Hand-over after my visit to the regional hospital supply authority. They will tender for driverless fleets to run their central stores day and night. One fleet is a narrow tug, a wide tug with a lifting deck, a platform mover and a pallet stacker. The volume is 150 fleets a year.

**Tugs**
- Tow 2,000 kg on level concrete at 0.9 m/s; fit 2.4 m parking bays.
- Existing trolleys have a 36 mm socket in their underside. The narrow type has 275 mm under it and 600 mm between its wheels; the wide type has 290 and 1,000 mm.
- Couple near either end and survive a 5 kN horizontal jerk. A misplaced trolley must neither jam the coupling nor count as coupled.
- 30 couplings an hour, 6,000 hours a year, ten years.

**Lifting**
- The wide tug lifts 1,000 kg under its trolleys.
- The mover lifts 1,500 kg under tables with 400 mm below and 1,050 mm between the legs, and drives at 1.4 m/s.
- Both raise the load at least 30 mm off the floor.

**Stacker**
- 1,200 kg at 500 mm load centre, on 800 x 1,200 and 1,000 x 1,200 pallets. There is room only for forks under and beside them, and they may stand 80 mm off line.
- Set pallets on beams at 4.0 m, within 35 s of lifting, and on 1.2 m conveyors under a 2.8 m mezzanine. Doors are also 2.8 m high.
- 1.4 m/s with the load low; at most 3.3 m long with forks, and 1.4 m wide.

**All four**
- Turn about a point inside their own outline; cross 5 mm floor steps.
- Share aisles with staff under ISO 3691-4, which includes detecting a person lying down.
- Charge unattended at one common type of floor plate.
- Go on one lorry: 4.5 t for the fleet.
- The authority's own technicians do the maintenance. They want few kinds of spare, and a stacker battery change without a crane.

---

**Fitting under the trolley**

The trolleys settle the tugs' height and width, so everything inside has to stand in a row. Tug A comes out 253 mm high over its screw heads and 537 wide. Tug B is 268 high and about 900 wide over its warning lamps.

Rolling resistance of 2% on 2,300 kg is 2,300 x 9.81 x 0.02 = 450 N. I size tug A for 1,100 N, which leaves about 0.28 m/s² for starting. One 2.4 N m servo with a 25:1 right-angle reducer gives 56 N m, or 705 N at a 160 mm wheel. Two give 1,410 N, at 1.0 m/s.

A steered wheel under a vertical motor, as on the stacker, is too tall: that motor alone is 325 mm. A fixed pair amidships would swing both ends out in a turn. I hang the two driven wheels under a free slewing ring instead, and their difference in speed steers it. With 90 degrees each way the tug turns about its fixed rear wheels. A fore-and-aft pendulum pin keeps both tyres down.

**Grip without a payload, and with one**

Tug A carries nothing, so springs must press its drive down. Two of them, each 74 mm compressed at about 10 N/mm, give about 1,500 N. With the drive's own weight that is roughly 1,800 N on the tyres, and 1,100 N of pull then needs a friction of 0.61. The springs also lift the frame, so about 70 kg of flame-cut steel fills the corners round the swivel and the space beside the front pin.

Tug B and the mover carry loads, and a spring stiff enough for the full load would lift the empty vehicle. There the drive shares a lever with the front castors. On tug B the arms are 210 and 308 mm, which puts 37% of a central weight on the driven wheels. On the mover they are 200 and 310 mm, which gives 44%. These arms end at the castors' swivel axes; going ahead, the castor wheels trail by 45 mm and the shares fall to 34% and 42%. The mover's wheels stand mid-length, so it turns on the spot. Its 20:1 reducers give 900 N together at 1.57 m/s, against 360 N of rolling resistance.

**The coupling**

A motor that pushes the pin up would stall under a misplaced trolley. So a spring raises the pin, and a crank's roller only pulls it down. The switch sees the pin's own foot, and only at the top, so a blocked pin never reads as coupled.

The pin is 42CrMo4, hardened and ground to 34.87 mm, and it enters the socket by 25 mm. With 5 kN at the middle of that depth, 52.5 mm above the bush, it bears 5,000 x 52.5 / 4,160 = 63 MPa. Each upper M8 screw of the guide takes about 6.2 kN. The spring works between 86 and 193 N, or about 340 to 770 MPa, for 1.8 million strokes, so it is shot-peened. The crank needs about 3.7 N m of its motor's 6.

**Lifting level, without pinching**

Scissors are weakest when folded flat, and four separate motors would need synchronising. I use four 25 x 5 ball-screw jacks on one chain, driven by the same servo through 15:1. At the screws that gives 36 kN against the mover's 14.7 kN, and 60 mm takes 3.6 s. Both lifts raise their load 35 mm clear of the floor.

Lowered edges stop 25 mm above what lies below them. At full lift tug B's side flange still laps its fixed guard by 11 mm. The box under each mover rail still reaches 9 mm below the deck's top. That box also carries the load: 7.4 kN midway between posts 800 apart gives about 80 MPa.

**A load 855 mm behind the axle**

Straddle legs would spare the stacker its ballast, but the pallets leave no room for them. It has to be counterbalanced. The load's centre lies 855 mm beyond the load axle, so a 2,900 kg truck needs its own centre at least 1,200 x 855 / 2,900 = 354 mm on the other side. The battery helps, and two counterweights of about 97 kg stand near the drive.

Two mast stages of this length would reach only 2.95 m at the forks, so there are three, and the fork tops reach 4.45 m. A separate centre ram lifts the carriage 1,360 mm before the mast grows, for the mezzanine. The S355 channels bear about 71 MPa from the load alone: 11.5 kN m shared by two sections of 81,000 mm³. At 14 l/min the forks rise at about 0.14 m/s.

The traction motor gives 870 N at the wheel against about 800 N of rolling resistance at 4,100 kg, with 2,500 N at peak. The common servo steers through 25:1 and a 5:1 hobbed spur pair, which gives 280 N m. With an estimated 1,300 kg on the unladen drive wheel, scrubbing its 75 mm tread takes 0.6 x 12,750 x 0.075 / 4 = 143 N m.

The rated load takes most of the weight off the drive wheel, so the load wheels have brakes of their own. Their first stage gives 2 x 100 / 0.115 = 1,740 N, about 0.043 g. I estimate that the truck begins to tip at 0.056 g with a full load at full height. Rolling resistance adds 800 N and takes such a stop to 0.063 g, so the first stage must be cut to 50 N m a wheel and the second raised to 150. That gives (870 + 800) / 40,200 = 0.042 g. The second stage therefore stays open while the truck moves with its forks above 500 mm, and speed there is held to 0.3 m/s.

**Making 150 of each**

This volume doesn't pay for press tools. Frames are laser-cut S235 and S355, drilled in jigs, welded and powder coated; heavy stacker plates are flame-cut. The parts need flat blanks, simple bends and openings that a hand can reach through. Seats that must line up are bored or reamed after welding.

Hubs, quills and pins are turned. Mast rails are sawn from rolled channel. The mover's rim and the stacker's cap are large shallow shells, so they are vacuum formed in ABS. Tug A's corner caps have screw wells and a chamfer; at four per tug they are injection moulded, with 1 degree of draft.

For the technicians, one servo type serves nine axes. All four vehicles use the same tray plate, controllers and computer, though the stacker's heavier switchgear stands beside its tray. Batteries, scanners, castors and forks are bought.

**Cables, assembly and service**

The tugs' wheel cables run down through the slewing rings, where they twist, and a stop pin ends the swing. Hoses and leads that rise with the mast run over 160 mm pulleys.

Frames are welded and coated first. Drives, jacks and trays are built on the bench, then fitted before harness, covers and decks. The mast stands on its foot, and shims fill the measured gap under its tie at the chassis deck. The stacker's battery rolls out sideways on seven rollers once a latch is off.

**Check against the brief**

- Towing 2,000 kg: to be tested. Tug A needs that friction of 0.61, and loses about 200 N of spring force in a 10 mm hollow. Beyond 45 degrees of steering I hold its pull to 800 N, as a sideways pull tips the narrow frame. Tug B, unladen at about 400 kg, has 0.34 x 0.6 x 3,920 = 800 N of grip going ahead against 470 N of rolling, so it starts gently.
- Speeds: met at rated motor speed for tugs and mover, with 1.0 and 1.57 m/s. The stacker's 1.6 rests on 870 N against an estimated 800, which must be measured; if it is higher, 27:1 would give 980 N at 1.43 m/s.
- Trolley and table clearances: met, with 21 mm or more above and 31 mm or more each side.
- Parking bays: met, at 2.02 and 2.14 m.
- Coupling at either end: met, with pins 400 and 86 mm from the ends. Misplaced trolleys: no jam, and a pin blocked by the underside never reads as coupled. A pin that rises clear of the trolley would, and that misses the brief. Sensors ahead of and behind each pin, on tug B in its fixed lids, must also see the trolley's underside before it counts as coupled; their places have to be worked out, and docking is to be tested.
- 5 kN jerk: met for pin and screws, with 63 MPa against a yield of about 750, and 6.2 kN against the 21 kN proof load of a class 8.8 screw; the 6 mm bulkhead and its welds are to be tested. So is the coupling's ten-year life, once the spring's wire has passed a fatigue sum. The reducers' 60,000 hours are for their supplier to confirm.
- 1,000 and 1,500 kg: met for lift force, to be tested at the wheels. The reducer supplier must confirm the mover's wheel load of about 4 kN. The 30 mm lift is met, with 35.
- Stacker load: to be tested. I estimate tipping at about 1,850 kg. At rated load each load wheel carries about 1,830 kg, and one of them about 1,960 at full side shift, close to its 2,000, so its maker must confirm that load or a stronger wheel be fitted. The brake's margin to tipping is thin too, even with the weaker first stage, and must be tested with the drive wheel's brake closing as well. A broken lead would close both stages of one wheel, which with the other's first stage and rolling resistance gives 0.074 g; whether that tips the truck from 0.3 m/s has to be worked out.
- 4.0 m beams and 1.2 m conveyors: met, with fork tops at 4.45 m and, by free lift alone, 1.45 m. Lifting to 4.0 m takes about 28 s.
- Doors and mezzanine: met, at 2.52 m with the mast closed.
- Stacker size: met, at 2.96 x 1.25 m.
- Pallets: met for spacing and offset, with two fork settings, changed by hand, and 100 mm of side shift each way. A pallet taken lengthwise centres its load at 600 mm, where the same moment allows 1,200 x 855 / 955 = 1,070 kg. Taken across, an 800 mm pallet leaves 320 mm of the forks standing out behind it, and the authority must say whether that space is clear; if not, the forks must be shorter. Taking pallets both ways unattended would need powered fork setting.
- Turning inside the outline: met, as the tugs' point lies about 225 mm inside the tail, the mover's amidships and the stacker's between its load wheels.
- 5 mm steps: within the swing of the low vehicles' drives, where 2 degrees give at least 10 mm from wheel to wheel; the stacker stands on three wheels. The low frames stand on four points and may unload a castor, tug A's front ones first. To be tested.
- ISO 3691-4: to be tested. The low scanner beams lie at 75 to 186 mm, under the 200 mm of a lying body. The mover's tyres shade a strip up to about 45 mm wide along its flanks.
- Charging: every collector hangs from 41 mm, so one plate serves all. Docking is to be tested. Running day and night isn't shown: at 60 A the stacker's 400 Ah take 6.7 hours, so its duty has to be worked out.
- Mass: I budget 3,450 kg. Summing the pieces gives nearer 3,960, still under 4.5 t. To be weighed.
- Few spares: met for servos and trays, though the reducers come in three ratios. Battery change without a crane: met, with a roller trolley alongside.

I have yet to put the trolley sensors and the new split of the load wheels' brakes into the model that follows. Both hold up its release: the brakes for the stacker, the sensors for the two tugs.

design.py (build123d, millimetres) builds the pieces and their assembly, and ends with product, the parts list, where each made piece names the folder of its shop programs. Part 1 of 7:

FILE: design.py
"""A fleet of four driverless vehicles: a narrow tug (A), a wide tug with a lifting deck (B), a platform mover and a counterbalanced stacker.
Each is drawn in its own frame: x forward, y left, z up from the floor."""
import math
from contextlib import contextmanager
from functools import cache

from build123d import *


# ---------------------------------------------------------------- sizes

# Where each vehicle stands: x, y, heading
TUG_A_STAND, TUG_B_STAND, MOVER_STAND, STACKER_STAND = (-1900, -260, -52), (2040, 1245, -32), (85, 150, -108), (-740, 4550, -37)
TRAVEL = 500

# Sheet, plate and fasteners
SKIN, WALL, PLATE, SHELF, SEAM = 2, 5, 6, 8, 2
FORMED_SHEET = 3  # the deep cap is drawn as thin as it becomes
BORE_STOCK = 0.4  # left on the radius of a seat that is bored last
PITCH = {3: 0.5, 4: 0.7, 5: 0.8, 6: 1, 8: 1.25, 10: 1.5, 12: 1.75, 14: 1.5, 16: 2, 22: 1}
CLEAR = {3: 3.4, 4: 4.5, 5: 5.5, 6: 6.6, 8: 9, 10: 11, 12: 13.5, 16: 17.5}
PANEL_HOLE, PANEL_THREAD = 22.3, 22  # IEC 60947-5-1 panel hole
HATCH_R, STANDOFF, RETURN = 20, 35, 24  # corners of openings; from a frame wall to its cover; a cover's folded edge

# Servo motor with an 80 flange (spigot 70, bolt circle 90, shaft 19), and its right-angle reducer
MOTOR_SIDE, MOTOR_LENGTH, MOTOR_SPIGOT, MOTOR_CIRCLE, MOTOR_SHAFT, MOTOR_FLANGE = 80, 140, 70, 90, 19, 8
MOTOR_TORQUE, MOTOR_PEAK, MOTOR_RPM, REDUCER_YIELD = 2.4, 6, 3000, 0.94
REDUCER_SIDE, REDUCER_NECK, REDUCER_SPIGOT, REDUCER_BOLTS = 90, 70, 72, 36
OUTPUT_D, OUTPUT_FACE, OUTPUT_PILOT, OUTPUT_CIRCLE = 62, 16, 24, 44
TUG_RATIO, MOVER_RATIO, LIFT_RATIO, STEER_RATIO = 25, 20, 15, 25
TUG_WHEEL, MOVER_WHEEL, TYRE, TYRE_WIDTH, HUB_WEB = 160, 200, 15, 50, 10

# Castors
CASTOR_WHEEL, CASTOR_WIDTH, CASTOR_HEIGHT, CASTOR_TRAIL, CASTOR_PLATE, CASTOR_BOLTS = 100, 42, 150, 45, 7, (48, 40)
TWIN_WIDTH, TWIN_Y = 22, 19  # a swivel castor's two wheels roll round each other when it swings
SHELF_TOP = CASTOR_HEIGHT + SHELF

# Swivel drive of the tugs; it rocks on a pendulum pin, and is pressed down by springs on tug A and by the load on tug B
SWIVEL_X, SWIVEL_BAY, SWIVEL_WELL, SWIVEL_RANGE, SPRING_TRAVEL = 300, 250, 490, 90, 10
CHEEK_Y, CARRIER_Z, SWIVEL_PLATE_Z, SWIVEL_PLATE_T = 112, 24, 183, 10
GUIDE_RODS, GUIDE_ROD, SLEEVE_TOP, SLEEVE_STEP, SLEEVE_FLANGE, SLEEVE_BOLTS = [(-108, 36), (108, -36)], 20, 165, 65, 10, 22
PENDULUM_Z, PENDULUM_RANGE, PIVOT_BLOCK, EYE_T, CARRIER_ROOF, ROOF_BOLTS = 60, 2, (110, 36, 40), 20, (128, 140), [(u, 0) for u in (-42, -14, 14, 42)]
SMALL_BUSH = (GUIDE_ROD, 23, 20)  # ISO 3547 wrapped bush in an H7 seat
EYE_X = PIVOT_BLOCK[0] / 2 + 0.5
SWIVEL_RING = (80, 165, 24, 100, 145)  # bore, outside, height, inner and outer bolt circles
RING_Z = SWIVEL_PLATE_Z + SWIVEL_PLATE_T
BRIDGE_Z = RING_Z + SWIVEL_RING[2]
STOP_PIN_R, STOP_PIN, READ_HEAD, READ_HEAD_T = 105, 16, [(-98, -12), (-98, 12)], 12
STOP_PIN_LENGTH, STOP_BLOCK, BOGIE_BRIDGE_T = 32, (30, 16, 10), 10
SCALE_D, AIR_GAP, DOWEL = 180, 1, (6, 16)
DIAMOND_HEAD, DIAMOND_LAND, DIAMOND_FLANK = 5.95, 1, 30  # across the lands, their width, and each flank's angle to the line through them
DIAMOND_SHANK = DOWEL[0] + 0.03  # u6, tight in every H7 hole, so that the lands keep their direction

# Tow pin: x runs from its axis to its bulkhead, z from the top of the base plate
PIN_D, PIN_STROKE, PIN_TOP, PIN_FOOT_Z, PIN_FOOT_T, PIN_WALL = 35, 50, 203, 40, 8, 63
PIN_GUIDE, PIN_GUIDE_Z, PIN_BUSH, PIN_BOLTS = (30, 70), (124, 194), 41, [(y, z) for y in (-24, 24) for z in (136, 168)]
GUSSET_Y, CRANK_ROLLER, CRANK_X, CRANK_SHAFT, CRANK_FLAT, CRANK_CIRCLE = 45, 22, (33, 45), 12, 4.5, 40
ROLLER_STUD = (10, 23, 12)  # KR 22: diameter, length, length of its M10 x 1 thread
PIN_BUSH_SEAT = PIN_BUSH - 0.06
PIN_GROUND = PIN_D - 0.13  # the pressed bush closes by 0.05, which leaves 0.08 of play
PIN_SWITCH = (10, PIN_FOOT_Z + PIN_FOOT_T / 2 + PIN_STROKE)  # it faces the foot's edge only when the pin is right up
CRANK_Z = PIN_FOOT_Z + PIN_FOOT_T + CRANK_ROLLER / 2 + PIN_STROKE / 2

# Ball-screw jacks and their 08B chain
BASE_TOP, JACK_TOP, JACK_D, JACK_CIRCLE, LIFT_STROKE, LEAD = 62, 245, 92, 76, 60, 5
QUILL_D, JACK_BUSH, JACK_BUSH_LENGTH, NUT_Z, NUT_FLANGE, NUT_LENGTH, NUT_D, NUT_CIRCLE = 70, 76, 60, 98, 10, 51, 40, 51
JACK_BEARING = (20, 47, 20.6)  # 3204
CHAIN_PITCH, CHAIN_ROLLER, SPROCKET_TEETH, SPROCKET_T = 12.7, 8.5, 19, 7.2
SPROCKET_R = CHAIN_PITCH / 2 / math.sin(math.pi / SPROCKET_TEETH)
CHAIN_Z, CHAIN_WIDTH, CHAIN_INSIDE = 34, 17, 7.75  # ISO 606 08B-1: over the pins, between the inner plates
SPROCKET_Z = round(CHAIN_Z + (CHAIN_WIDTH + CHAIN_INSIDE) / 2 - SPROCKET_T - 0.1, 1)  # the chain's upper plates lie on the teeth
SLIDE_PLATE, SLIDE_T, SLIDE_BOLTS, TAKE_UP = (-47, 85, 80), 10, [(u, v) for u in (-20, 40) for v in (-64, 64)], (-5, 20)  # the lift drive slides inward to take up over two pitches
LUG_X, LUG = SLIDE_PLATE[1] + 8, (12, 24, 16)
CHAIN_SLIDE, CHAIN_SLIDE_BOLTS, PAN_MARGIN = (300, 40, 6), [(-120, -14), (120, -14)], 52
PAN_Z = CHAIN_Z - CHAIN_SLIDE[2] - SKIN

# Electrics
TRAY, TRAY_T, TRAY_BOLTS, RAIL_V, RAIL_BOLTS = (400, 230), 5, (188, 107), 55, (-185, 185)
COMPUTER_AT, COMPUTER_BOLTS, BOARD_AT, BOARD, BOARD_BOLTS, BOARD_LIFT, BOARD_T = (-85, -58), 86, (100, -58), (120, 80), (55, 35), 10, 1.6
BOARD_PLUGS, LED_PADS = [(u, v) for v in (-30, 30) for u in range(-40, 41, 16)], [(28, 0), (-28, 0)]
BATTERY, BATTERY_BOLTS = (270, 380, 150), (100, 202)
AMPLIFIER, AMPLIFIER_BOLTS, CONTACT_BOLTS, CONTACT_WAY, CONTACT_HOLE = (130, 100, 42), 57, 55, 60, 30
CONTACT_Z = 41  # every collector hangs from this height, so one floor plate charges them all
SWIVEL_HOLE, BULKHEAD_HOLE, BULKHEAD_WAYS, A_PIN_WAYS = 60, 44, [(-190, 175), (190, 175)], [(-190, 185), (190, 185)]
S_REAR_WAYS, S_DECK_WAYS, S_HOLE, BOOM_WAY = [(-100, 1180), (100, 1180)], [(320, -80), (790, -80)], 80, (255, 0)
SCANNER_D, SCANNER_BODY, SCANNER_HOOD, SCANNER_BOLTS = 100, 60, 30, [(-25, -30), (-25, 30)]
SCAN_DROP = SCANNER_BODY + SCANNER_HOOD / 2  # from a scanner's foot to its beam
SWITCH_LENGTH, SWITCH_PROUD = 40, 6  # an unshielded switch stands that far out of its steel wall

# Lights
LENS_SPAN, LENS_BACK, LED_BOARD, STRIP_LENS, STRIP_DEPTH = 32, 0.55, (70, 12), (150, 25), 12
BOOM_LENS, BOOM_LIGHT = (320, 15), (820, 2325)

# Tug A; lengths and widths are halves
A_L, A_W, A_R, A_BOTTOM, A_WAIST, A_TOP, A_DECK_T = 1000, 265, 90, 30, 210, 250, 3
A_CHAMFER, A_IN, A_BASE_TOP = A_TOP - A_WAIST, A_W - SKIN - PLATE, A_TOP - PIN_TOP
A_PIN_X, A_CASTORS, A_DECK_L, A_NOSE_X, A_SEAM_X, A_FRAME_L = 600, (773, 150), 800, 860, 320, 900
A_ARCHES, A_ARCH_T, A_DECK_BOLTS = {-760: (108,), -300: (92, 124), 300: (92, 124), 760: (108,)}, 10, (92, 108, 124)
A_CONSOLE_W, A_CONSOLE_Z, A_CONSOLE_POSTS, A_CAP_POSTS = 118, (125, 226), [(880, -103), (880, 103)], [(840, 170), (915, 170)]
A_SLOT, A_LIGHT_Z, A_LIGHT_H, A_SCANNER_X, A_CAP_T, DRAFT = (60, 92), 180, 12, 942, 3, 1
A_SENSORS, A_STOP, A_START, A_DISPLAY = [(-143, 176), (143, 176)], (915, 62), (840, 62), (852, -35)
A_CONTROLS = {"Blue button": (-75, 175), "Key switch": (70, 175), "Pilot lamp": (0, 175)}
A_LONG_BOLTS = [(x, z) for x in (-835, 288) for z in (50, 188)]
A_SHORT_BOLTS, A_NOSE_BOLTS = [(345, 50), (835, 188)], [(880, 48), (880, 142)]
A_BATTERY_X, A_TRAY_X, A_AMPLIFIER = -110, -430, (750, 130)
A_WEIGHT_T, A_WEIGHT_BOLTS = 100, [(175, 222), (222, 175)]  # about the swivel
A_FRONT_WEIGHT, A_FRONT_WEIGHT_BOLTS, A_SWITCH_BAY = (96, 56, 252), [(0, 150), (0, 220)], (28, 114)  # length, from and to y; beside the front pin
A_REAR_Y = 205  # the fixed wheels stand as wide as the frame allows, against roll

# Tug B
B_L, B_W, B_R, B_BOTTOM, B_WAIST, B_TOP, B_DECK_T, B_LID_T = 1040, 420, 70, 22, 160, 265, 5, 3
B_OUT = B_W - SKIN - STANDOFF
B_IN = B_OUT - WALL
B_DECK_L, B_DECK_EDGE, B_END_X, B_PIN_X, B_CASTORS, B_JACKS, B_LIFT_X = 800, 185, 824, 954, (818, 230), (660, 300), -421
B_SLOT, B_SLOT_FROM, B_LIGHT_Z, B_LIGHT_H, B_SPOT_Z, B_SCANNER, B_SCANNER_Z = (100, 126), -270, 243, 12, 152, (978, 358), 188
B_STOP, B_KEY, B_SENSORS, B_LID_POSTS = (870, 222), (870, 160), [(-600, 60), (350, 60)], [(850, -320), (850, 320)]
B_APRON_POSTS, B_SERVICE_HOLE, SERVICE_HOLE = [(817, -320), (817, 320)], (980, 275), 25
B_CONTROLS = {"Socket": (-25, 215), "Key switch": (25, 215), "Pilot lamp": (-310, 185)}
B_LOW_BOLTS, B_HIGH_BOLTS, B_END_BOLTS = [(x, 55) for x in (-795, -125, 795)], [(x, 144) for x in (-795, -40, 795)], [(842, 55), (842, 190)]
B_BATTERY, B_TRAY, B_AMPLIFIERS, B_SWITCH, B_CONTACTS = (-130, -150), (-165, 230), [(-520, -170), (-520, 170)], (-420, 249), (-630, 0)
B_SCAN_SLIT, B_SCAN_Y, B_STAY_X, B_APRON = (103, 123), 358, -560, (3, 190)  # the frame is open at the height of the beam outside that y
B_POCKETS, B_POCKET = [(x, side * y) for x in (-B_JACKS[0], B_JACKS[0]) for y in (200, 300) for side in (1, -1)], (70, 29)
B_GUARD, B_GUARD_T, B_GUARD_POST, B_GUARD_BOLTS = (138, 256, 20), 1.5, 28, [(x, 148) for x in (-700, -250, 250, 700)]  # from and to z, its folded edge
B_DECK_HOLE, B_DECK_SEAT, DECK_WASHER = 15, (27, 250), (13, 24, 2.5)  # each M12 floats by 1.5 each way
BOGIE_PIVOT, BOGIE_Y, BOGIE_T, BOGIE_RANGE, BOGIE_BACK, BOGIE_NOSE, B_BRACE_Z = (510, 200), 228, 12, 2, 150, 20, 210

# Mover
M_L, M_W, M_R, M_SKIRT, M_BOTTOM, M_GROOVE, M_WAIST, M_TOP = 670, 452, 70, 22, 42, (180, 215), 295, 319
M_END, M_OUT = M_L - SKIN - STANDOFF, M_W - SKIN - STANDOFF
M_IN, M_CORNER, M_RIM_T, M_LEDGE_T, M_DECK, M_DECK_T = 250, 128, 3, 4, (600, 375), 3
M_FRAME_TOP = M_TOP - M_RIM_T - WALL
M_HATCH, M_DECK_BOLTS = (560, M_IN), [(x, y) for x in (-470, 0, 470) for y in (-355, 355)]
M_JACKS, M_LIFT_X, M_LIFT_FRAME_T, M_CASTORS, M_ARCH = (400, 190), 244, 6, (510, 321), (110, 120)
M_RAIL, M_RAIL_Z, M_RAIL_T, M_PAD_T, M_PAD_GAP, M_POST_BOLTS, M_GUARD_T = (615, 85), (347, 369), 4, 6, 14, 20, 3  # a lowered rail's edge stays 25 above the deck (ISO 13854)
ROCKER_Y, ROCKER_X, ROCKER_PIVOT, ROCKER_PIN, ROCKER_TUBE, ROCKER_STOP, ROCKER_RANGE = (266, 376), (-60, 570), (200, 105), 25, 40, 110, 2
ROCKER_BUSH = (ROCKER_PIN, 28, 25)  # ISO 3547 wrapped bush in an H7 seat
M_SCANNER, M_SCANNER_Z, M_LIGHT_Z, M_LIGHT_H, M_LIGHT_SPAN, M_STRIP_Z = (608, 390), 261, 103, 15, 36, 240
M_PANEL, M_PANEL_AT, M_PANEL_PITCH, M_BUTTONS, M_SIDE_STOP = (114, 60), (178, 107), 50, [(-65, 135), (65, 135)], (470, 130)
M_SCAN_SLIT = (M_SCANNER_Z - SCAN_DROP - 6, M_SCANNER_Z - SCAN_DROP + 6)  # the beam, at 186, meets 100 of the width of ISO 3691-4's lying test piece
HOOD_ROOM = 78
M_RAIL_RIB, M_RAIL_RIB_T, M_RAIL_GAP = (545, 40), 2.5, 3  # half length and half width of the box under a rail, and its gap in the deck
M_DECK_RIB, M_CROSS_BAR, M_POST_SEAT = (485, 30), 50, JACK_TOP + 40  # half length and depth; the lift frame's ends pass beyond it
M_LOW_BOLTS, M_HIGH_BOLTS = [(150, 70), (400, 160)], [(250, 255), (470, 255)]
M_BATTERY_X, M_TRAY_X, M_AMPLIFIERS, M_SWITCH = 40, -230, [(-490, -65), (-490, 65)], (-300, JACK_TOP + M_LIFT_FRAME_T / 2)

# Stacker: the cabinet's back is at x = 0 and the forks point to -x
S_L, S_W, S_NOSE_W, S_CORNER_X, S_SEAMS, S_BOTTOM, S_SILL, S_TOP, S_CAP_TOP = 1365, 600, 417, 1160, (92, 1098), 55, 138, 1495, 1580
S_PLATE, S_NOSE_R, S_HOOD_Z, S_BROW, S_SLOT = 15, 20, (1235, 1298), 1336, (86, 114)
S_IN = S_W - SKIN - S_PLATE
S_LEG, S_AXLE_X, S_WHEEL, S_LOAD_WIDTH, S_AXLE, S_LEG_IN = [(-250, 210), (0, 375)], -115, 230, 85, 30, 486
S_FLOOR, S_FLOOR_T, S_BAY, S_WINDOW, S_DECK_TOP = 230, 40, (275, 845), (278, 842, 232, 1107), 1340
S_BATTERY, S_LATCH_Z, S_BAR_T = (345, 825, 470, 1035), (836, 981), 6
S_ROLLER, S_ROLLER_Z, S_ROLLERS, S_ROLLER_AXLE = 40, 254, range(-480, 481, 160), 15  # the battery's roller bed
S_REAR_T, S_STAYS, S_POST_HOLES = 10, (560, 1030), [(45, 1430, 34), (45, 1345, 18), (45, 1305, 18)]
S_BRAKE_CIRCLE, S_REAR_SCANNER, S_BRACKET_T = 140, -215, 12
S_SWITCHGEAR = {"Main contactor": [(440, 340), (550, 340)], "Main fuse": [(650, 340)], "Minus stud": [(730, 340)], "Branch fuses": [(810, 340)]}
S_BAR, S_STOPS, S_SENSOR, S_NOSE_SENSORS = (270, 725, 1405, 1465), [(198, 1432), (1005, 1440)], (957, 482), [(-64, 480), (64, 480)]
S_CONTROLS = {755: "Key switch", 795: "Green button", 835: "Pilot lamp", 885: "Blue button"}
S_PANEL_BOLTS = [(x, z) for x in (115, 1075) for z in (165, 760, 1350)]
S_NOSE_BOLTS, S_HOOD_BOLTS = [(1120, 165), (1120, 1200)], [(1120, 1265), (1120, 1355)]
S_CAP, S_CAP_T, S_CAP_POSTS, S_MAST_NOTCH = (110, 1185), 2.6, [(x, y) for x in (330, 800) for y in (-470, 470)], (264, 447)
S_SCANNER, S_SCANNER_Z, S_TRAY, S_AMPLIFIER, S_CONTACT_X = (1215, 465), 175, (560, 130), (560, -230), 305
S_WEIGHT, S_WEIGHT_BOLTS, S_PACK, S_INVERTER = (870, 1070, 310, 540, 500), [(970, 360), (970, 490)], (-250, 930), (280, 930)
S_DRIVE_X, S_WELL, S_DRIVE_DECK, S_DRIVE_WALL, TRACTION_RATIO = 1100, 400, (330, 350), 285, 24
STEER_RING, STEER_MODULE, STEER_TEETH, STEER_FACE, STEER_RANGE = (160, 295, 37, 195, 270), 3, (24, 120), 20, 90
BACKLASH = 0.2
STEER_Z = S_DRIVE_DECK[1] + STEER_RING[2]
STEER_Y = STEER_MODULE * sum(STEER_TEETH) / 2
STEER_PLATE_Z = STEER_Z + STEER_FACE + OUTPUT_FACE - PLATE
STEER_BOLTS, TRACTION_CIRCLE, STEER_PILOT = [(x, S_DRIVE_WALL + S_PLATE / 2) for x in (-54, -18, 18, 54)], 165, 90

# Mast, with each stage closed; the stages stand raised by MAST_UP and twice that, and the carriage at the end of its free lift
CHANNEL, RAIL_LENGTH, RAIL_X, STAGE_STEP, OUTER_Y, OUTER_Z, STAGE_Z = (120, 50, 14), 2205, 10, 54, 380, 60, 110
RAIL_BACK = RAIL_X + CHANNEL[0] / 2
MIDDLE_Y, INNER_Y, CARRIAGE_Y = (OUTER_Y - k * STAGE_STEP for k in (1, 2, 3))
TIE_T, TIE_W, TIE_BAR, MIDDLE_BAR, BOOM_Z, CHAIN_TIE_Z = 40, 430, (150, 200), (125, 145), OUTER_Z + RAIL_LENGTH, 2040
MAST_BOLTS, BOOM_BOLTS, EYE_BOLTS = [(225, y) for y in (-380, -150, 150, 380)], [(x, y) for x in (225, 285) for y in (-90, 90)], [(155, -225), (155, 225)]
MAST_STROKE, MAST_UP, FREE_LIFT, SIDE_SHIFT = 1500, 670, 1360, 100
RELIEF_BAR, FREE_RELIEF_BAR, CUT_OUT_BAR = 120, 100, 5  # 1,200 kg takes 108 bar by the mast and 89 by the free lift; both valves open at 1,390 kg, and the truck tips at 1,850
MAST_SHIM, SHIM_SIZE = 6, (50, 44)
DECK_TIE_Z = S_DECK_TOP + MAST_SHIM
RAM_AT, RAM_ROD, RAM_TUBE, RAM_LENGTH, FREE_RAM_X, FREE_ROD, FREE_TUBE, FREE_RAM_LENGTH = (120, 380), 45, 62, 1990, -4, 65, 82, 900
RAM_HOLE, PORT_BOSS = RAM_TUBE + 10, (26, 10)
ROLLER_Z, SHEAVE, SHEAVE_AT, YOKE_Y, CHAIN_X, INNER_FOOT_Z, INNER_TIES = (170, 670), 84, (255, 2216), 85, 108, 240, (1000, 2210)
HOSE_PULLEY, SHEAVE_HUB, ANCHOR_BOLT, NUT_T, HOSE_BEND = 160, 20, 12, 10.8, 75  # the least radius of an EN 857 hose of DN6
FREE_HOSE, MAST_LEAD = 16, 5  # the free lift takes the pump's whole flow, in a compact DN10 hose (SAE 100R17, 210 bar, least radius 50); two leads share its pulley
YOKE_Z = INNER_FOOT_Z + FREE_RAM_LENGTH + 110
NARROW_FORK_Y = 230  # the forks' second setting, for the 800 side of an EN 13698 pallet
FORK_Z, FORK_Y, FORK, FORK_LENGTH, FORK_FACE = 50, 315, (100, 40), 1120, -430
BAR_Z, BAR_H, BAR_T = (350, 858), 80, 30  # ISO 2328 class 3 is 508 high
LIP_T, LIP_H, LIP_FLANK, NOTCH_W, HOOK_BACK = 21.5, 16, 20, 19, 45  # ISO 2328 class 3: the lip at its top, its height, its flank's angle and the latch's notch
LIP_X, LIP_SLOPE = FORK_FACE + LIP_T, math.tan(math.radians(LIP_FLANK))
NOTCHES = [side * y for y in (FORK_Y, NARROW_FORK_Y) for side in (1, -1)]
SHIFT_W, SHIFT_X, SHIFT_Z, SHIFT_ROD, SHIFT_BOSS, SHIFT_BUSH = 370, -325, (415, 793), 60, 85, (65, 40)
SHIFT_RAM_Z, CARRIAGE_T, CARRIAGE_WEB_X, HOSE_PULLEY_Y, HOSE_WAY = 600, 20, -120, 100, (215, 265)  # the web passes the yoke's hose pulleys at 24
WIRE_AT, FREE_WIRE_AT, WIRE_POST_Z, WIRE_POST, WIRE_ARM_BOLTS = (172, 0), (44, -148), 440, 55, [(RAIL_BACK + 10, y) for y in (-14, 14)]
WIRE_EXTENSION = 800  # it bridges the way to the closed mast's top, so that the encoder pays out only the lift
SADDLE_Z, SADDLE_W, SADDLE_BOLT, STRAP_EAR, CARRIAGE_LUG_T = (1075, 1100), 60, 51, 30, 30
KEEPER_POST, KEEPER_BOLTS, INNER_TIE_H = 28, [(0, -40), (0, 40)], 110
WIRE_ARM_Z = INNER_TIES[1] + INNER_TIE_H
SHEAVES = {y: "Sheave" if abs(y) > HOSE_PULLEY_Y else "Hose pulley" for y in (SHEAVE_AT[0], HOSE_PULLEY_Y, -HOSE_PULLEY_Y, -SHEAVE_AT[0])}
BOOM_W, BOOM_T, BOOM_FLOOR_T, BOOM_SIDE = 140, 3, 10, [(190, 2265), (222, 2468), (600, 2485), (1085, 2325), (1085, 2265)]
ANTENNA_BACK, ANTENNA_BOLTS = 130, [(0, -26), (0, 26)]  # from the heel of the boom's top
BOOM_SCANNER, BOOM_TILT, LAMP_AT, BRACKET_T, ANCHOR_T, MAST_PLATE, STUB_SEAT = (985, 2232), 30, (75, 540, 2108), 4, 25, 20, 40

S235, S355, DC01, C45 = "mild steel S235", "structural steel S355", "steel DC01", "steel C45"
WHITE, DARK, BLACK, ZINC = "#f1ede4 paint", "#3b3b40 paint", "#1e1e21 paint", "zinc steel"

# ---------------------------------------------------------------- sketches and features

X, Y, Z = Vector(1, 0, 0), Vector(0, 1, 0), Vector(0, 0, 1)
AXES, FAR, CUT = {"x": X, "y": Y, "z": Z}, 5000, Mode.SUBTRACT
HERE, BOTH = Location(), (Location(), Rot(0, 0, 180))
PIECES, MAKERS = {}, {}


def made(name, material, finish, **more):
    """Enters the function below as a piece that the shop makes."""
    def enter(function):
        PIECES[name], MAKERS[name] = {"folder": function.__name__.removeprefix("make_"), "material": material, "finish": finish, **more}, cache(function)
        return function
    return enter


def bought(name, sold_as, finish, grams, material="steel", **more):
    """Enters the function below as a bought piece."""
    def enter(function):
        PIECES[name], MAKERS[name] = {"bought": sold_as, "material": material, "finish": finish, "grams": grams, **more}, cache(function)
        return function
    return enter


def standard_part(name, sold_as, function, finish=ZINC):
    """Enters a standard part."""
    PIECES[name], MAKERS[name] = {"bought": sold_as, "finish": finish}, cache(function)


def spot(axis, uv, w):
    """The point (u, v) of a sketch across that axis, at w along it: (y, z) for x, (x, z) for y, (x, y) for z."""
    return {"x": (w, *uv), "y": (uv[0], w, uv[1]), "z": (*uv, w)}[axis]


def four(u, v, at=(0, 0)):
    return [(at[0] + a * u, at[1] + b * v) for a, b in ((1, 1), (-1, 1), (-1, -1), (1, -1))]


def two(u, v, at=(0, 0)):
    return [(at[0] + u, at[1] + v), (at[0] - u, at[1] - v)]


def ring(d, count=4, start=45, at=(0, 0)):
    return [(at[0] + d / 2 * math.cos(a), at[1] + d / 2 * math.sin(a)) for a in (math.radians(start + 360 * k / count) for k in range(count))]


def both_sides(half):
    """Points at +v, followed by their mirror images backwards."""
    return [*half, *((p[0], -p[1], *p[2:]) for p in reversed(half))]


def both_ends(half):
    """Points at +u, followed by their mirror images backwards."""
    return [*half, *((-p[0], *p[1:]) for p in reversed(half))]


def outline(corners):
    """A sketch through corners (u, v) or (u, v, radius)."""
    points, ends, edges = [Vector(c[0], c[1]) for c in corners], [], []
    for k, (p, corner) in enumerate(zip(points, corners)):
        a, b = (points[k - 1] - p).normalized(), (points[(k + 1) % len(points)] - p).normalized()
        r, half = (corner[2] if len(corner) > 2 else 0), math.radians(a.get_angle(b)) / 2
        ends.append((p + a * (r / math.tan(half)), p + (a + b).normalized() * (r / math.sin(half) - r), p + b * (r / math.tan(half))) if r else (p, None, p))
    for k, (start, middle, end) in enumerate(ends):
        if (start - ends[k - 1][2]).length > 1e-6:
            edges.append(Edge.make_line(ends[k - 1][2], start))
        if middle is not None:
            edges.append(Edge.make_three_point_arc(start, middle, end))
    return Face(Wire(edges))


def rect(u0, u1, v0, v1, r=0):
    return outline([(u0, v0, r), (u1, v0, r), (u1, v1, r), (u0, v1, r)])


def centred(length, width, r=0, at=(0, 0)):
    return rect(at[0] - length / 2, at[0] + length / 2, at[1] - width / 2, at[1] + width / 2, r)


def disc(d, at=(0, 0)):
    return Face(Wire.make_circle(d / 2, Plane((*at, 0))))


def hexagon(across, at=(0, 0)):
    return outline(ring(across / math.cos(math.pi / 6), 6, 0, at))


def bent(points, t, r):
    """Section of a sheet t thick with inside radius r; one face runs through the points and the metal lies to their left."""
    line = [Vector(*p) for p in points]
    ways = [(b - a).normalized() for a, b in zip(line, line[1:])]
    face, back = [], []
    for k, p in enumerate(line):
        before, after = ways[max(k - 1, 0)], ways[min(k, len(ways) - 1)]
        q, turn = p + Z.cross(before + after) * (t / (1 + before.dot(after))), before.cross(after).Z
        radii = (0, 0) if abs(turn) < 1e-9 else (r + t, r) if turn > 0 else (r, r + t)
        face.append((p.X, p.Y, radii[0]))
        back.append((q.X, q.Y, radii[1]))
    return outline(face + back[::-1])


def prism(sketch, axis, a, b, mode=Mode.ADD):
    """Extrudes the sketch, or several, from a to b along an axis or the normal of a plane."""
    plane = axis.offset(a) if isinstance(axis, Plane) else {"x": Plane.YZ.offset(a), "y": Plane.XZ.offset(-a), "z": Plane.XY.offset(a)}[axis]
    way = plane.z_dir if isinstance(axis, Plane) else AXES[axis]
    add([Solid.extrude(plane * face, way * (b - a)) for face in (sketch if isinstance(sketch, list) else [sketch])], mode=mode)


def window(sketch, axis, a=-FAR, b=FAR):
    prism(sketch, axis, a, b, CUT)


def boss(d, axis, a, b, points=((0, 0),)):
    prism([disc(d, p) for p in points], axis, a, b)


def drill(d, axis, points=((0, 0),), a=-FAR, b=FAR):
    window([disc(d, p) for p in points], axis, a, b)


def tap(d, axis, points, face, depth):
    """Blind tapped holes from face, depth along the axis, drilled three pitches deeper."""
    drill(d, axis, points, face, face + depth)
    drill(round(d - PITCH[d], 1), axis, points, face, face + depth + math.copysign(3 * PITCH[d], depth))


def countersink(d, points, face, way):
    """ISO 10642 seats in the face at that z; way is +1 where the face looks up."""
    drill(CLEAR[d], "z", points)
    add([Solid.make_cone(1.12 * d, d / 2, 0.62 * d, Plane((*p, face), z_dir=(0, 0, -way))) for p in points], mode=CUT)


def turned(outside, inside=(), edge=0.5):
    """Revolves steps (diameter, from, to) about z; outer corners get a chamfer, which leads the piece in."""
    corners = [(d / 2, z) for d, a, b in outside for z in (a, b)]
    corners += [(d / 2, z) for d, a, b in reversed(inside or [(0, outside[0][1], outside[-1][2])]) for z in (b, a)]
    points, profile = [Vector(*c) for c in corners], []
    for k, p in enumerate(points):
        a, b = points[k - 1] - p, points[(k + 1) % len(points)] - p
        broken = edge and p.X > 0 and b.cross(a).Z > 0 and min(a.length, b.length) > 2.2 * edge
        profile += [p + a.normalized() * edge, p + b.normalized() * edge] if broken else [p]
    revolve(Plane.XZ * outline([(p.X, p.Y) for p in profile]), Axis.Z)


def corner_slot(centre, r, heading, span, z, height):
    """A slot through a rolled corner, square to the sheet: span degrees each way from heading."""
    rim = [(centre[0] + 2 * r * math.cos(a), centre[1] + 2 * r * math.sin(a)) for a in (math.radians(heading + k * span) for k in (-1, 0, 1))]
    window(outline([centre, *rim]), "z", z - height / 2, z + height / 2)


def threads(d, axis, points, a, b, male=False):
    return [{"male": male, "d": d, "pitch": PITCH[d], "from": list(spot(axis, p, a)), "to": list(spot(axis, p, b))} for p in points]


def gear_outline(module, teeth):
    """Involute spur teeth at 20 degrees, one of them on +x."""
    pitch_r, angle = module * teeth / 2, math.radians(20)
    base, tip, root = pitch_r * math.cos(angle), pitch_r + module, pitch_r - 1.25 * module
    unrolled = lambda r: math.tan(a := math.acos(min(base / r, 1))) - a
    half = lambda r: (math.pi * module / 2 - BACKLASH) / (2 * pitch_r) + unrolled(pitch_r) - unrolled(r)
    at, start, edges = lambda r, a: Vector(r * math.cos(a), r * math.sin(a)), max(base, root), []
    for a in (2 * math.pi * k / teeth for k in range(teeth)):
        for side in (-1, 1):
            edges.append(Edge.make_three_point_arc(*(at(r, a + side * half(r)) for r in (start, (start + tip) / 2, tip))))
            if start > root:
                edges.append(Edge.make_line(at(root, a + side * half(root)), at(start, a + side * half(start))))
        edges.append(Edge.make_line(at(tip, a - half(tip)), at(tip, a + half(tip))))
        edges.append(Edge.make_line(at(root, a + half(root)), at(root, a + 2 * math.pi / teeth - half(root))))
    return Face(Wire(edges))


# ---------------------------------------------------------------- bought: fasteners

SCREW_NAMES = {"ISO4762": "Cap screw", "ISO7380": "Button screw", "ISO10642": "Countersunk screw", "ISO4026": "Set screw"}
CAP_HEAD = {3: 5.5, 4: 7, 5: 8.5, 6: 10, 8: 13, 10: 16, 12: 18, 16: 24}


def make_screw(standard, d, length):
    tip = [(d / 2, 0.6 - length), (0.4 * d, -length), (0, -length)]
    head = {"ISO4762": [(0, d), (CAP_HEAD[d] / 2 - 0.1 * d, d), (CAP_HEAD[d] / 2, 0.9 * d), (CAP_HEAD[d] / 2, 0), (d / 2, 0)],
            "ISO7380": [(0, 0.55 * d), (0.36 * d, 0.55 * d), (0.68 * d, 0.36 * d), (0.875 * d, 0.08 * d), (0.875 * d, 0), (d / 2, 0)],
            "ISO10642": [(0, 0), (1.12 * d, 0), (d / 2, -0.62 * d)], "ISO4026": [(0, 0), (d / 2, 0)]}[standard]
    with BuildPart() as part:
        revolve(Plane.XZ * outline(head + tip), Axis.Z)
        window(hexagon({"ISO4762": 0.8, "ISO4026": 0.5}.get(standard, 0.62) * d), "z", head[0][1] - 0.42 * d, d)
    return part.part


def make_standoff(d, length):
    with BuildPart() as part:
        prism(hexagon(1.65 * d), "z", 0, length)
        boss(d, "z", -max(d, 4), 0)
        drill(d, "z", a=length - 2.4 * d, b=length)
    return part.part


def make_nut(d, across, height):
    with BuildPart() as part:
        prism(hexagon(across), "z", 0, height)
        drill(d, "z")
    return part.part


def make_grommet(d, t):
    with BuildPart() as part:
        turned([(d + 0.08, -t, 0), (d + 6, 0, 2)], [(d - 4, -t, 2)])
    return part.part


@bought("Service cap", f"push-in rubber cap for a hole of {SERVICE_HOLE} in a wall of {B_LID_T}", "black rubber", 4, "rubber EPDM")
def make_service_cap():
    with BuildPart() as part:
        turned([(SERVICE_HOLE + 0.08, -B_LID_T, 0), (SERVICE_HOLE + 6, 0, 2)])
    return part.part


def make_bush(bore, d, length):
    with BuildPart() as part:
        turned([(d, 0, length)], [(bore, 0, length)], 0.3)
    return part.part


for name, sold_as, finish, size, grams in [
        ("Pin bush", "bronze plain bush", "bronze", (PIN_D, PIN_BUSH, 64), 200), ("Pin wiper", "steel-cased rod wiper", "black rubber", (PIN_D, PIN_BUSH, 5), 6),
        ("Jack bush", "bronze plain bush", "bronze", (QUILL_D, JACK_BUSH, JACK_BUSH_LENGTH), 360)]:
    bought(name, f"{sold_as} {size[0]:.0f} x {size[1]} x {size[2]}", finish, grams, "steel" if "wiper" in name else "bronze")(lambda size=size: make_bush(*size))
for name, (bore, d, length), grams in [("Small bush", SMALL_BUSH, 15), ("Rocker bush", ROCKER_BUSH, 24), ("Shift bush", (SHIFT_ROD + 0.1, *SHIFT_BUSH), 150)]:
    # A wrapped bush is split and brings its own oversize; its bore is drawn as fitted
    bought(name, f"wrapped bush ISO 3547, PTFE lined, {bore:.0f} x {d} x {length}", "bronze", grams, "bronze")(lambda size=(bore, d + 0.05, length): make_bush(*size))
bought("Ram collar", f"polyurethane guide sleeve {RAM_TUBE} x {RAM_HOLE} x {TIE_T}", "black rubber", 50, "rubber NBR")(lambda: make_bush(RAM_TUBE + 0.1, RAM_HOLE - 0.2, TIE_T))
for name, size, grams in [("Rod washer", (8.4, 26, 4), 15), ("Axle washer", (10.5, 40, 4), 37), ("Cap washer", (6.4, 18, 1.6), 3), ("Spring washer", (8.4, 34, 5), 33)]:
    bought(name, f"washer {size[0]} x {size[1]} x {size[2]}", ZINC, grams)(lambda size=size: make_bush(*size))
standard_part("Deck washer", "ISO7089 M12", lambda: make_bush(*DECK_WASHER))

# ---------------------------------------------------------------- bought: drives, wheels and bearings

SERVO = "servo motor 48 V 750 W 2.4 N m 3000 rpm, 80 flange, with 24 V spring brake and absolute multiturn safety encoder"
MOTOR_BOLTS, FACE_BOLTS, OUTPUT_BOLTS = ring(MOTOR_CIRCLE), four(REDUCER_BOLTS, REDUCER_BOLTS), ring(OUTPUT_CIRCLE)
INPUT_Z, MOTOR_PLUG = -REDUCER_SIDE / 2, 50
MOTOR_PLUG_X = REDUCER_NECK + MOTOR_PLUG


@bought("Servo case", SERVO, "black paint", 2700, "aluminium")
def make_servo_case():
    with BuildPart() as part:
        prism(centred(MOTOR_SIDE, MOTOR_SIDE, 4), "z", -MOTOR_FLANGE, 0)
        prism(outline(both_ends([(12, -40), (40, -12), (40, 12), (12, 40)])), "z", 45 - MOTOR_LENGTH, -MOTOR_FLANGE)
        boss(74, "z", 20 - MOTOR_LENGTH, 45 - MOTOR_LENGTH)  # brake
        boss(62, "z", -MOTOR_LENGTH, 20 - MOTOR_LENGTH)  # encoder
        boss(MOTOR_SPIGOT - 0.03, "z", 0, 3)
        boss(22, "x", 38, 54, [(0, -MOTOR_PLUG)])  # keyed plug of the hybrid cable
        drill(CLEAR[6], "z", MOTOR_BOLTS, -MOTOR_FLANGE, 0)
        drill(MOTOR_SHAFT + 0.1, "z", a=-10, b=3)
        drill(40.6, "z", a=-90, b=-10)
    return part.part


@bought("Servo rotor", SERVO, "bright steel", 700)
def make_servo_rotor():
    with BuildPart() as part:
        turned([(40, -89.8, -10.2), (MOTOR_SHAFT, -10.2, 35)])
        prism(rect(0, 12, -3, 3), "z", 8, 32)  # key
    return part.part


def make_reducer_housing():
    with BuildPart() as part:
        prism(centred(REDUCER_SIDE, REDUCER_SIDE, 4), "z", -REDUCER_SIDE, 0)
        prism(centred(MOTOR_SIDE, MOTOR_SIDE, 4, (0, INPUT_Z)), "x", 0, REDUCER_NECK)
        boss(REDUCER_SPIGOT, "z", 0, 5)
        drill(OUTPUT_D + 0.1, "z", a=-6, b=5)
        drill(66, "z", a=-22, b=-6)
        drill(32.1, "x", [(0, INPUT_Z)], -12, REDUCER_NECK)
        drill(40.2, "x", [(0, INPUT_Z)], REDUCER_NECK - 52.1, REDUCER_NECK - 39.9)
        drill(30, "z", a=INPUT_Z, b=-20)
        drill(MOTOR_SPIGOT, "x", [(0, INPUT_Z)], REDUCER_NECK - 4, REDUCER_NECK)
        drill(8, "z", FACE_BOLTS, -14, 0)
        drill(6, "x", ring(MOTOR_CIRCLE, at=(0, INPUT_Z)), REDUCER_NECK - 14, REDUCER_NECK)
    return part.part


def make_reducer_input():
    with BuildPart() as part:
        turned([(32, 5, 40), (40, 40, 52), (32, 52, REDUCER_NECK + 10)])
        drill(MOTOR_SHAFT, "z", a=0, b=36)
        window(rect(0, 12.3, -3, 3), "z", 0, 36)  # keyway
    return part.part


def make_reducer_output():
    with BuildPart() as part:
        turned([(21, -28.8, -21.8), (65.6, -21.8, -6.2), (OUTPUT_D, -6.2, OUTPUT_FACE), (OUTPUT_PILOT - 0.03, OUTPUT_FACE, OUTPUT_FACE + 4)])
        drill(8, "z", OUTPUT_BOLTS, OUTPUT_FACE - 15, OUTPUT_FACE)
    return part.part


for ratio in sorted({TUG_RATIO, MOVER_RATIO, LIFT_RATIO, STEER_RATIO}):
    sold_as = f"right-angle planetary reducer {ratio}:1, size 90, flange output on taper roller bearings, sealed"
    bought(f"Reducer {ratio} housing", sold_as, "aluminium", 2600, "aluminium",
           threads=threads(8, "z", FACE_BOLTS, 0, -14) + threads(6, "x", ring(MOTOR_CIRCLE, at=(0, INPUT_Z)), REDUCER_NECK, REDUCER_NECK - 14))(make_reducer_housing)
    bought(f"Reducer {ratio} input", sold_as, "bright steel", 400)(make_reducer_input)
    bought(f"Reducer {ratio} output", sold_as, "bright steel", 1200, threads=threads(8, "z", OUTPUT_BOLTS, OUTPUT_FACE, OUTPUT_FACE - 15))(make_reducer_output)

TYRE_Z = (OUTPUT_FACE - 3, OUTPUT_FACE - 3 + TYRE_WIDTH)


def make_tyre(d):
    with BuildPart() as part:
        revolve(Plane.XZ * outline([(d / 2 - TYRE, TYRE_Z[0]), (d / 2, TYRE_Z[0], 4), (d / 2, TYRE_Z[1], 4), (d / 2 - TYRE, TYRE_Z[1])]), Axis.Z)
    return part.part


for name, d, grams in (("Tug tyre", TUG_WHEEL, 900), ("Mover tyre", MOVER_WHEEL, 1200)):
    bought(name, f"press-on polyurethane tyre on a steel band, {d} x {TYRE_WIDTH}", "#26262a plastic", grams, "polyurethane on steel")(lambda d=d: make_tyre(d))

SWIVEL_CASTOR = f"heavy twin-wheel swivel castor, top plate 120 x 100, two 100 x {TWIN_WIDTH} polyurethane, offset {CASTOR_TRAIL}, 600 kg"
FIXED_CASTOR = f"heavy fixed castor, top plate 120 x 100, 100 x {CASTOR_WIDTH} polyurethane, 600 kg"
CASTOR_HOLES, CASTOR_AXLE = four(*CASTOR_BOLTS), CASTOR_WHEEL / 2 - CASTOR_HEIGHT


def castor_plate():
    prism(centred(120, 100, 10), "z", -CASTOR_PLATE, 0)
    drill(CLEAR[8], "z", CASTOR_HOLES)


def castor_leg(top, trail, half):
    prism(outline([(34, top), (-34, top), (-trail - 16, CASTOR_AXLE - 14, 12), (-trail + 12, CASTOR_AXLE - 14, 12)]), "y", -half, half)


@bought("Swivel castor plate", SWIVEL_CASTOR, ZINC, 900)
def make_swivel_castor_plate():
    with BuildPart() as part:
        castor_plate()
        turned([(30, -33, -29.2), (19.8, -29.2, -17.8), (76, -17.8, -PLATE)])  # king pin and upper race
    return part.part


@bought("Swivel castor fork", SWIVEL_CASTOR, ZINC, 900)
def make_swivel_castor_fork():
    with BuildPart() as part:
        castor_leg(-21, CASTOR_TRAIL, TWIN_Y - TWIN_WIDTH / 2 - 0.2)
        boss(76, "z", -38, -18)
        for d, a, b in ((15, -1, 1), (22, 1, 1.1), (22, -1, -1.1)):  # axle, with a head at each end
            boss(d, "y", *(k * (TWIN_Y + TWIN_WIDTH / 2 + 0.2) for k in (a, b)), [(-CASTOR_TRAIL, CASTOR_AXLE)])
        drill(20, "z", a=-30, b=0)
        drill(30.4, "z", a=-33.2, b=-29)
    return part.part


@bought("Fixed castor fork", FIXED_CASTOR, ZINC, 1500)
def make_fixed_castor_fork():
    with BuildPart() as part:
        castor_plate()
        castor_leg(-PLATE, 0, 29)
        window(rect(-24, 24, -FAR, -PLATE - 8), "x")
        boss(15, "y", -33, 33, [(0, CASTOR_AXLE)])
    return part.part


@bought("Fixed castor wheel", FIXED_CASTOR, "#b5651d plastic", 1100, "polyurethane on cast iron")
def make_castor_wheel():
    with BuildPart() as part:
        turned([(30, -23.8, -CASTOR_WIDTH / 2), (CASTOR_WHEEL, -CASTOR_WIDTH / 2, CASTOR_WIDTH / 2), (30, CASTOR_WIDTH / 2, 23.8)], [(15.1, -23.8, 23.8)], 2)
    return part.part


@bought("Swivel castor wheel", SWIVEL_CASTOR, "#b5651d plastic", 600, "polyurethane on cast iron")
def make_twin_wheel():
    with BuildPart() as part:
        turned([(CASTOR_WHEEL, -TWIN_WIDTH / 2, TWIN_WIDTH / 2)], [(15.1, -TWIN_WIDTH / 2, TWIN_WIDTH / 2)], 2)
    return part.part


def ring_dowels(circle):
    return ring(circle, 2, 90)

def make_slewing_ring(size, outer):
    """One ring of a sealed slewing bearing; the outer one stands 2 lower than the inner one."""
    bore, d, height, inner_circle, outer_circle = size
    race, (a, b) = (inner_circle + outer_circle) / 2, (0, height - 2) if outer else (2, height)
    with BuildPart() as part:
        if outer:
            turned([(d, a, b)], [(race + 0.1, a, 8), (race + 6.1, 8, height - 8), (race + 0.1, height - 8, b)])
        else:
            turned([(race, a, 8.1), (race + 6, 8.1, height - 8.1), (race, height - 8.1, b)], [(bore, a, b)])
        drill(8 if size == SWIVEL_RING else 10, "z", ring(outer_circle) if outer else ring(inner_circle, 4 if size == SWIVEL_RING else 8))
        if size == SWIVEL_RING:
            drill(DOWEL[0] + 0.04, "z", ring_dowels(outer_circle if outer else inner_circle))
    return part.part


for name, size, d, grams, more in (("Swivel", SWIVEL_RING, 8, 1350, ", two dowel holes in each ring"), ("Steering", STEER_RING, 10, 6000, "")):
    for side, outer in (("outer", True), ("inner", False)):
        bought(f"{name} {side} ring", f"sealed crossed roller slewing bearing {size[0]} x {size[1]} x {size[2]}{more}", "ground steel", grams, "bearing steel",
               threads=threads(d, "z", ring(size[4]) if outer else ring(size[3], 4 if d == 8 else 8), 0, size[2]))(lambda size=size, outer=outer: make_slewing_ring(size, outer))


@bought("Swivel scale", f"magnetic encoder ring {SCALE_D} with a track of 9, on a hub of bore {SWIVEL_RING[1]}", "black", 480, "ferrite on steel")
def make_swivel_scale():
    """The bearing's ground outer ring centres it, and its whole track faces the read head."""
    track = SWIVEL_RING[2] - READ_HEAD_T
    with BuildPart() as part:
        turned([(SCALE_D - 8, 0, track), (SCALE_D, track, track + 9)], [(SWIVEL_RING[1] + 0.06, 0, track + 9)])
    return part.part


@bought("Swivel read head", "absolute magnetic safety encoder read head 24 V, two channels, air gap 0.5 to 1.5", "blue plastic", 40, "PA6", threads=threads(4, "z", READ_HEAD, 0, -10))
def make_swivel_read_head():
    with BuildPart() as part:
        prism(rect(-106, -SCALE_D / 2 - AIR_GAP, -18, 18, 2), "z", -READ_HEAD_T, 0)
        drill(4, "z", READ_HEAD, -10, 0)
    return part.part


def make_dowel():
    with BuildPart() as part:
        turned([(DOWEL[0], 0, DOWEL[1])], edge=0.6)
    return part.part


standard_part("Dowel", f"ISO2338 {DOWEL[0]}x{DOWEL[1]}", make_dowel, "ground steel")


@bought("Diamond pin", f"hardened diamond locating pin, {DOWEL[1]} long, shank {DOWEL[0]} u6, head {DIAMOND_HEAD} with lands of {DIAMOND_LAND}", "ground steel", 3)
def make_diamond_pin():
    """Its head bears only on two lands, at +x and -x, so it clocks a ring and leaves the distance to the round dowel free"""
    half, slope = DOWEL[1] / 2, math.tan(math.radians(DIAMOND_FLANK))
    waist = (DIAMOND_LAND + slope * math.sqrt(DIAMOND_HEAD ** 2 - DIAMOND_LAND ** 2)) / 2
    with BuildPart() as part:
        turned([(DIAMOND_SHANK, -half, 0), (DIAMOND_HEAD, 0, half)], edge=0.6)
        with BuildSketch() as relief:
            Circle(DOWEL[0])
            Polygon((waist / slope, 0), (0, waist), (-waist / slope, 0), (0, -waist), mode=CUT)
        extrude(relief.sketch, amount=half, mode=CUT)
    return part.part


@bought("Swivel stop pin", f"hardened dowel pin {STOP_PIN} x {STOP_PIN_LENGTH}", "ground steel", 50)
def make_swivel_stop_pin():
    with BuildPart() as part:
        turned([(STOP_PIN + 0.03, 0, STOP_PIN_LENGTH)])
    return part.part


PIN_MOTOR = "planetary gear motor 24 V 30 W, 20 rpm, 6 N m, with brake, position sensor and built-in CANopen driver with a switch input and safe torque off"
CRANK_BOLTS = ring(CRANK_CIRCLE, at=(0, CRANK_Z))


@bought("Pin motor case", PIN_MOTOR, "grey steel", 950, threads=threads(5, "x", CRANK_BOLTS, PIN_WALL + PLATE, PIN_WALL + PLATE + 10))
def make_pin_motor_case():
    face = PIN_WALL + PLATE
    with BuildPart() as part:
        for d, a, b in ((26, face - 3, face), (52, face, face + 50), (46, face + 50, face + 105)):
            boss(d, "x", a, b, [(0, CRANK_Z)])
        drill(CRANK_SHAFT + 0.06, "x", [(0, CRANK_Z)], 0, face + 20)
        drill(24.4, "x", [(0, CRANK_Z)], face + 20, face + 30)
        drill(5, "x", CRANK_BOLTS, face, face + 10)
    return part.part


@bought("Pin motor shaft", PIN_MOTOR, "bright steel", 60)
def make_pin_motor_shaft():
    face = PIN_WALL + PLATE
    with BuildPart() as part:
        boss(CRANK_SHAFT, "x", CRANK_X[0], face + 21, [(0, CRANK_Z)])
        boss(24, "x", face + 20.2, face + 29.8, [(0, CRANK_Z)])
        window(rect(-10, 10, CRANK_Z + CRANK_FLAT, FAR), "x", 0, CRANK_X[1])
    return part.part


def fine_thread(a, b, male):
    return [{**threads(ROLLER_STUD[0], "z", [(0, 0)], a, b, male)[0], "pitch": 1}]


@bought("Crank roller", "cam follower KR 22, stud M10 x 1", "ground steel", 45, "bearing steel", threads=fine_thread(ROLLER_STUD[2] - ROLLER_STUD[1], -ROLLER_STUD[1], True))
def make_crank_roller():
    with BuildPart() as part:
        turned([(ROLLER_STUD[0], -ROLLER_STUD[1], 0), (16, 0, 1), (CRANK_ROLLER, 1, 13)], edge=0.3)
        window(hexagon(5), "z", 9, 13)
    return part.part


bought("Roller nut", "hexagon nut M10 x 1, fine thread", ZINC, 10, threads=fine_thread(0, 8.4, False))(lambda: make_nut(ROLLER_STUD[0], 16, 8.4))

BALL_SCREW = "ball screw and nut 25 x 5, thread 126 long, with stop collar and keyed end, 16.9 kN"
SCREW_FOOT, KEY_Z = BASE_TOP + JACK_BEARING[2], (SPROCKET_Z + 2, SPROCKET_Z + 16)
SCREW_TOP = NUT_Z + NUT_LENGTH + LIFT_STROKE


@bought("Ball screw", BALL_SCREW, "bright steel", 600, "bearing steel", threads=threads(8, "z", [(0, 0)], SPROCKET_Z + 0.5, SPROCKET_Z + 18))
def make_ball_screw():
    with BuildPart() as part:
        turned([(JACK_BEARING[0], SPROCKET_Z + 0.5, SCREW_FOOT), (25, SCREW_FOOT, SCREW_TOP), (34, SCREW_TOP, SCREW_TOP + 4)])
        drill(8, "z", a=0, b=SPROCKET_Z + 18)
        window(rect(6.5, 20, -3, 3), "z", *KEY_Z)
    return part.part


@bought("Ball nut", BALL_SCREW, "grey steel", 370, "bearing steel")
def make_ball_nut():
    with BuildPart() as part:
        turned([(62, NUT_Z, NUT_Z + NUT_FLANGE), (NUT_D, NUT_Z + NUT_FLANGE, NUT_Z + NUT_LENGTH)], [(25.1, NUT_Z, NUT_Z + NUT_LENGTH)])
        drill(CLEAR[6], "z", ring(NUT_CIRCLE))
    return part.part


@bought("Jack key", "parallel key DIN 6885 B 6 x 6 x 14", "bright steel", 4)
def make_jack_key():
    with BuildPart() as part:
        prism(rect(6.5, 12.5, -3, 3), "z", *KEY_Z)
    return part.part


for side, size in (("inner", (JACK_BEARING[0], 30)), ("outer", (30.1, JACK_BEARING[1]))):
    bought(f"Jack bearing {side} ring", "double-row angular contact ball bearing 3204-2RS", "ground steel", 80, "bearing steel")(lambda size=size: make_bush(*size, JACK_BEARING[2]))


def sprocket_plate():
    boss(2 * SPROCKET_R + 5, "z", 0, SPROCKET_T)
    drill(CHAIN_ROLLER + 0.9, "z", ring(2 * SPROCKET_R, SPROCKET_TEETH, 0))
    window([Rot(0, 0, 360 * k / SPROCKET_TEETH) * outline(both_sides([(SPROCKET_R - 1, 4.4), (SPROCKET_R + 4, 6.3)])) for k in range(SPROCKET_TEETH)], "z")


@bought("Jack sprocket", "sprocket 08B-1, 19 teeth, bore 20 with keyway", "blackened steel", 300)
def make_jack_sprocket():
    with BuildPart() as part:
        sprocket_plate()
        turned([(34, SPROCKET_T, BASE_TOP - SPROCKET_Z - 2), (29, BASE_TOP - SPROCKET_Z - 2, BASE_TOP - SPROCKET_Z)])
        drill(JACK_BEARING[0], "z")
        window(rect(0, 12.8, -3, 3), "z")
    return part.part


@bought("Drive sprocket", "sprocket 08B-1 with hub, 19 teeth, bore 24, four holes", "blackened steel", 380)
def make_drive_sprocket():
    with BuildPart() as part:
        sprocket_plate()
        boss(60, "z", SPROCKET_T, BASE_TOP + SLIDE_T - OUTPUT_FACE - SPROCKET_Z)
        drill(OUTPUT_PILOT, "z")
        drill(CLEAR[8], "z", OUTPUT_BOLTS)
    return part.part


def chain_run(jacks, drive_x):
    """The chain goes anticlockwise round the four jacks and dips in round the drive sprocket.
    Gives each wheel as (centre, turning sense, angle on, angle wrapped, chain length before it), and the whole length."""
    wheels = [(Vector(*p), 1) for p in four(*jacks)]
    wheels.insert(4 if drive_x > 0 else 2, (Vector(drive_x, 0), -1))
    headings = [math.atan2((b - a).Y, (b - a).X) + math.asin((s - t) * SPROCKET_R / (b - a).length) for (a, s), (b, t) in zip(wheels, wheels[1:] + wheels[:1])]
    run, length = [], 0
    for k, (centre, sense) in enumerate(wheels):
        wrap, (following, next_sense) = (sense * (headings[k] - headings[k - 1])) % math.tau, wheels[(k + 1) % 5]
        run.append((centre, sense, headings[k - 1] - sense * math.pi / 2, wrap, length))
        length += wrap * SPROCKET_R + math.sqrt((following - centre).length ** 2 - ((sense - next_sense) * SPROCKET_R) ** 2)
    return run, length


def chain_line(run, out=0):
    on = lambda wheel, f: wheel[0] + Vector(math.cos(a := wheel[2] + wheel[1] * wheel[3] * f), math.sin(a)) * (SPROCKET_R + wheel[1] * out)
    return Wire([e for w, n in zip(run, run[1:] + run[:1]) for e in (Edge.make_three_point_arc(on(w, 0), on(w, 0.5), on(w, 1)), Edge.make_line(on(w, 1), on(n, 0)))])


def chain_links(length):
    return 2 * round(length / CHAIN_PITCH / 2)


def first_roller(run):
    """How far along the chain a roller lies in a gap of the drive sprocket, near the middle of its wrap."""
    _, _, start, wrap, before = next(wheel for wheel in run if wheel[1] < 0)
    return before + (wrap / 2 + math.remainder(start - wrap / 2, math.tau / SPROCKET_TEETH)) * SPROCKET_R


def make_chain(jacks, drive_x):
    run, length = chain_run(jacks, drive_x)
    line, links = chain_line(run), chain_links(length)
    with BuildPart() as part:
        boss(CHAIN_ROLLER, "z", -CHAIN_INSIDE / 2, CHAIN_INSIDE / 2, [tuple(line.position_at((k / links + first_roller(run) / length) % 1))[:2] for k in range(links)])
        for side in (1, -1):
            prism(Face(chain_line(run, 5.8), [chain_line(run, -5.8)]), "z", side * CHAIN_INSIDE / 2, side * CHAIN_WIDTH / 2)
    return part.part


for name, layout in (("Mover chain", (M_JACKS, M_LIFT_X)), ("Tug B chain", (B_JACKS, B_LIFT_X))):
    length = chain_run(*layout)[1]
    bought(name, f"roller chain 08B-1, simplex, {chain_links(length)} pitches", "grey steel", round(0.69 * length))(lambda layout=layout: make_chain(*layout))

# ---------------------------------------------------------------- bought: electrics

PANEL_DEVICES = {  # sold as, finish, head as steps (diameter, from, to)
    "Stop button": ("emergency stop, short M22 body, 40 mm mushroom, twist release, 2 NC", "#d21f1f plastic", [(30, 0, 8), (20, 8, 12), (40, 12, 26)]),
    "Blue button": ("lit push button 22 mm, 24 V, 40 mm head, 1 NO", "#1f2f9a plastic", [(40, 0, 5), (32, 5, 8)]),
    "Green button": ("lit push button 22 mm, 24 V, 1 NO", "#1f7a4a plastic", [(29, 0, 5), (22, 5, 8)]),
    "Key switch": ("key selector switch 22 mm, 2 positions", "#2a2a2e plastic", [(29, 0, 6), (16, 6, 11)]),
    "Pilot lamp": ("pilot lamp with buzzer 22 mm, 24 V", "#e8641b plastic", [(26, 0, 3), (18, 3, 8)]),
    "Socket": ("pendant socket 22 mm with cap, 24 V, CAN", "#23233a plastic", [(34, 0, 4), (28, 4, 10)]),
    "Sensor": ("ultrasonic distance sensor 22 mm, 24 V, switching output, 36 mm face", "#17171a plastic", [(36, 0, 3)]),
    "Round camera": ("depth camera 22 mm mount, power over Ethernet 4 W, 60 mm bezel", "#17171a plastic", [(60, 0, 4), (40, 4, 6)])}
PANEL_STEM = threads(PANEL_THREAD, "z", [(0, 0)], 0, -16, True)


def panel_stem():
    turned([(20, -32, -16), (PANEL_THREAD, -16, 0)], edge=0)


def make_panel_device(head):
    with BuildPart() as part:
        turned(head, edge=1.2)
        panel_stem()
    return part.part


for name, (sold_as, finish, head) in PANEL_DEVICES.items():
    bought(name, sold_as, finish, 45, "PA6", threads=PANEL_STEM)(lambda head=head: make_panel_device(head))


@bought("Panel nut", "panel nut M22 x 1", "black plastic", 3, "PA6", threads=threads(PANEL_THREAD, "z", [(0, 0)], 0, -6))
def make_panel_nut():
    with BuildPart() as part:
        prism(hexagon(26), "z", -6, 0)
        drill(PANEL_THREAD, "z")
    return part.part


@bought("Small display", "status display 3 inch, 24 V, CAN, 22 mm hole mount", "#15151a plastic", 150, "PC", threads=PANEL_STEM)
def make_small_display():
    with BuildPart() as part:
        prism(centred(76, 104, 5), "z", 0, 18)
        window(centred(50, 72), "z", 17, 18)
        panel_stem()
    return part.part
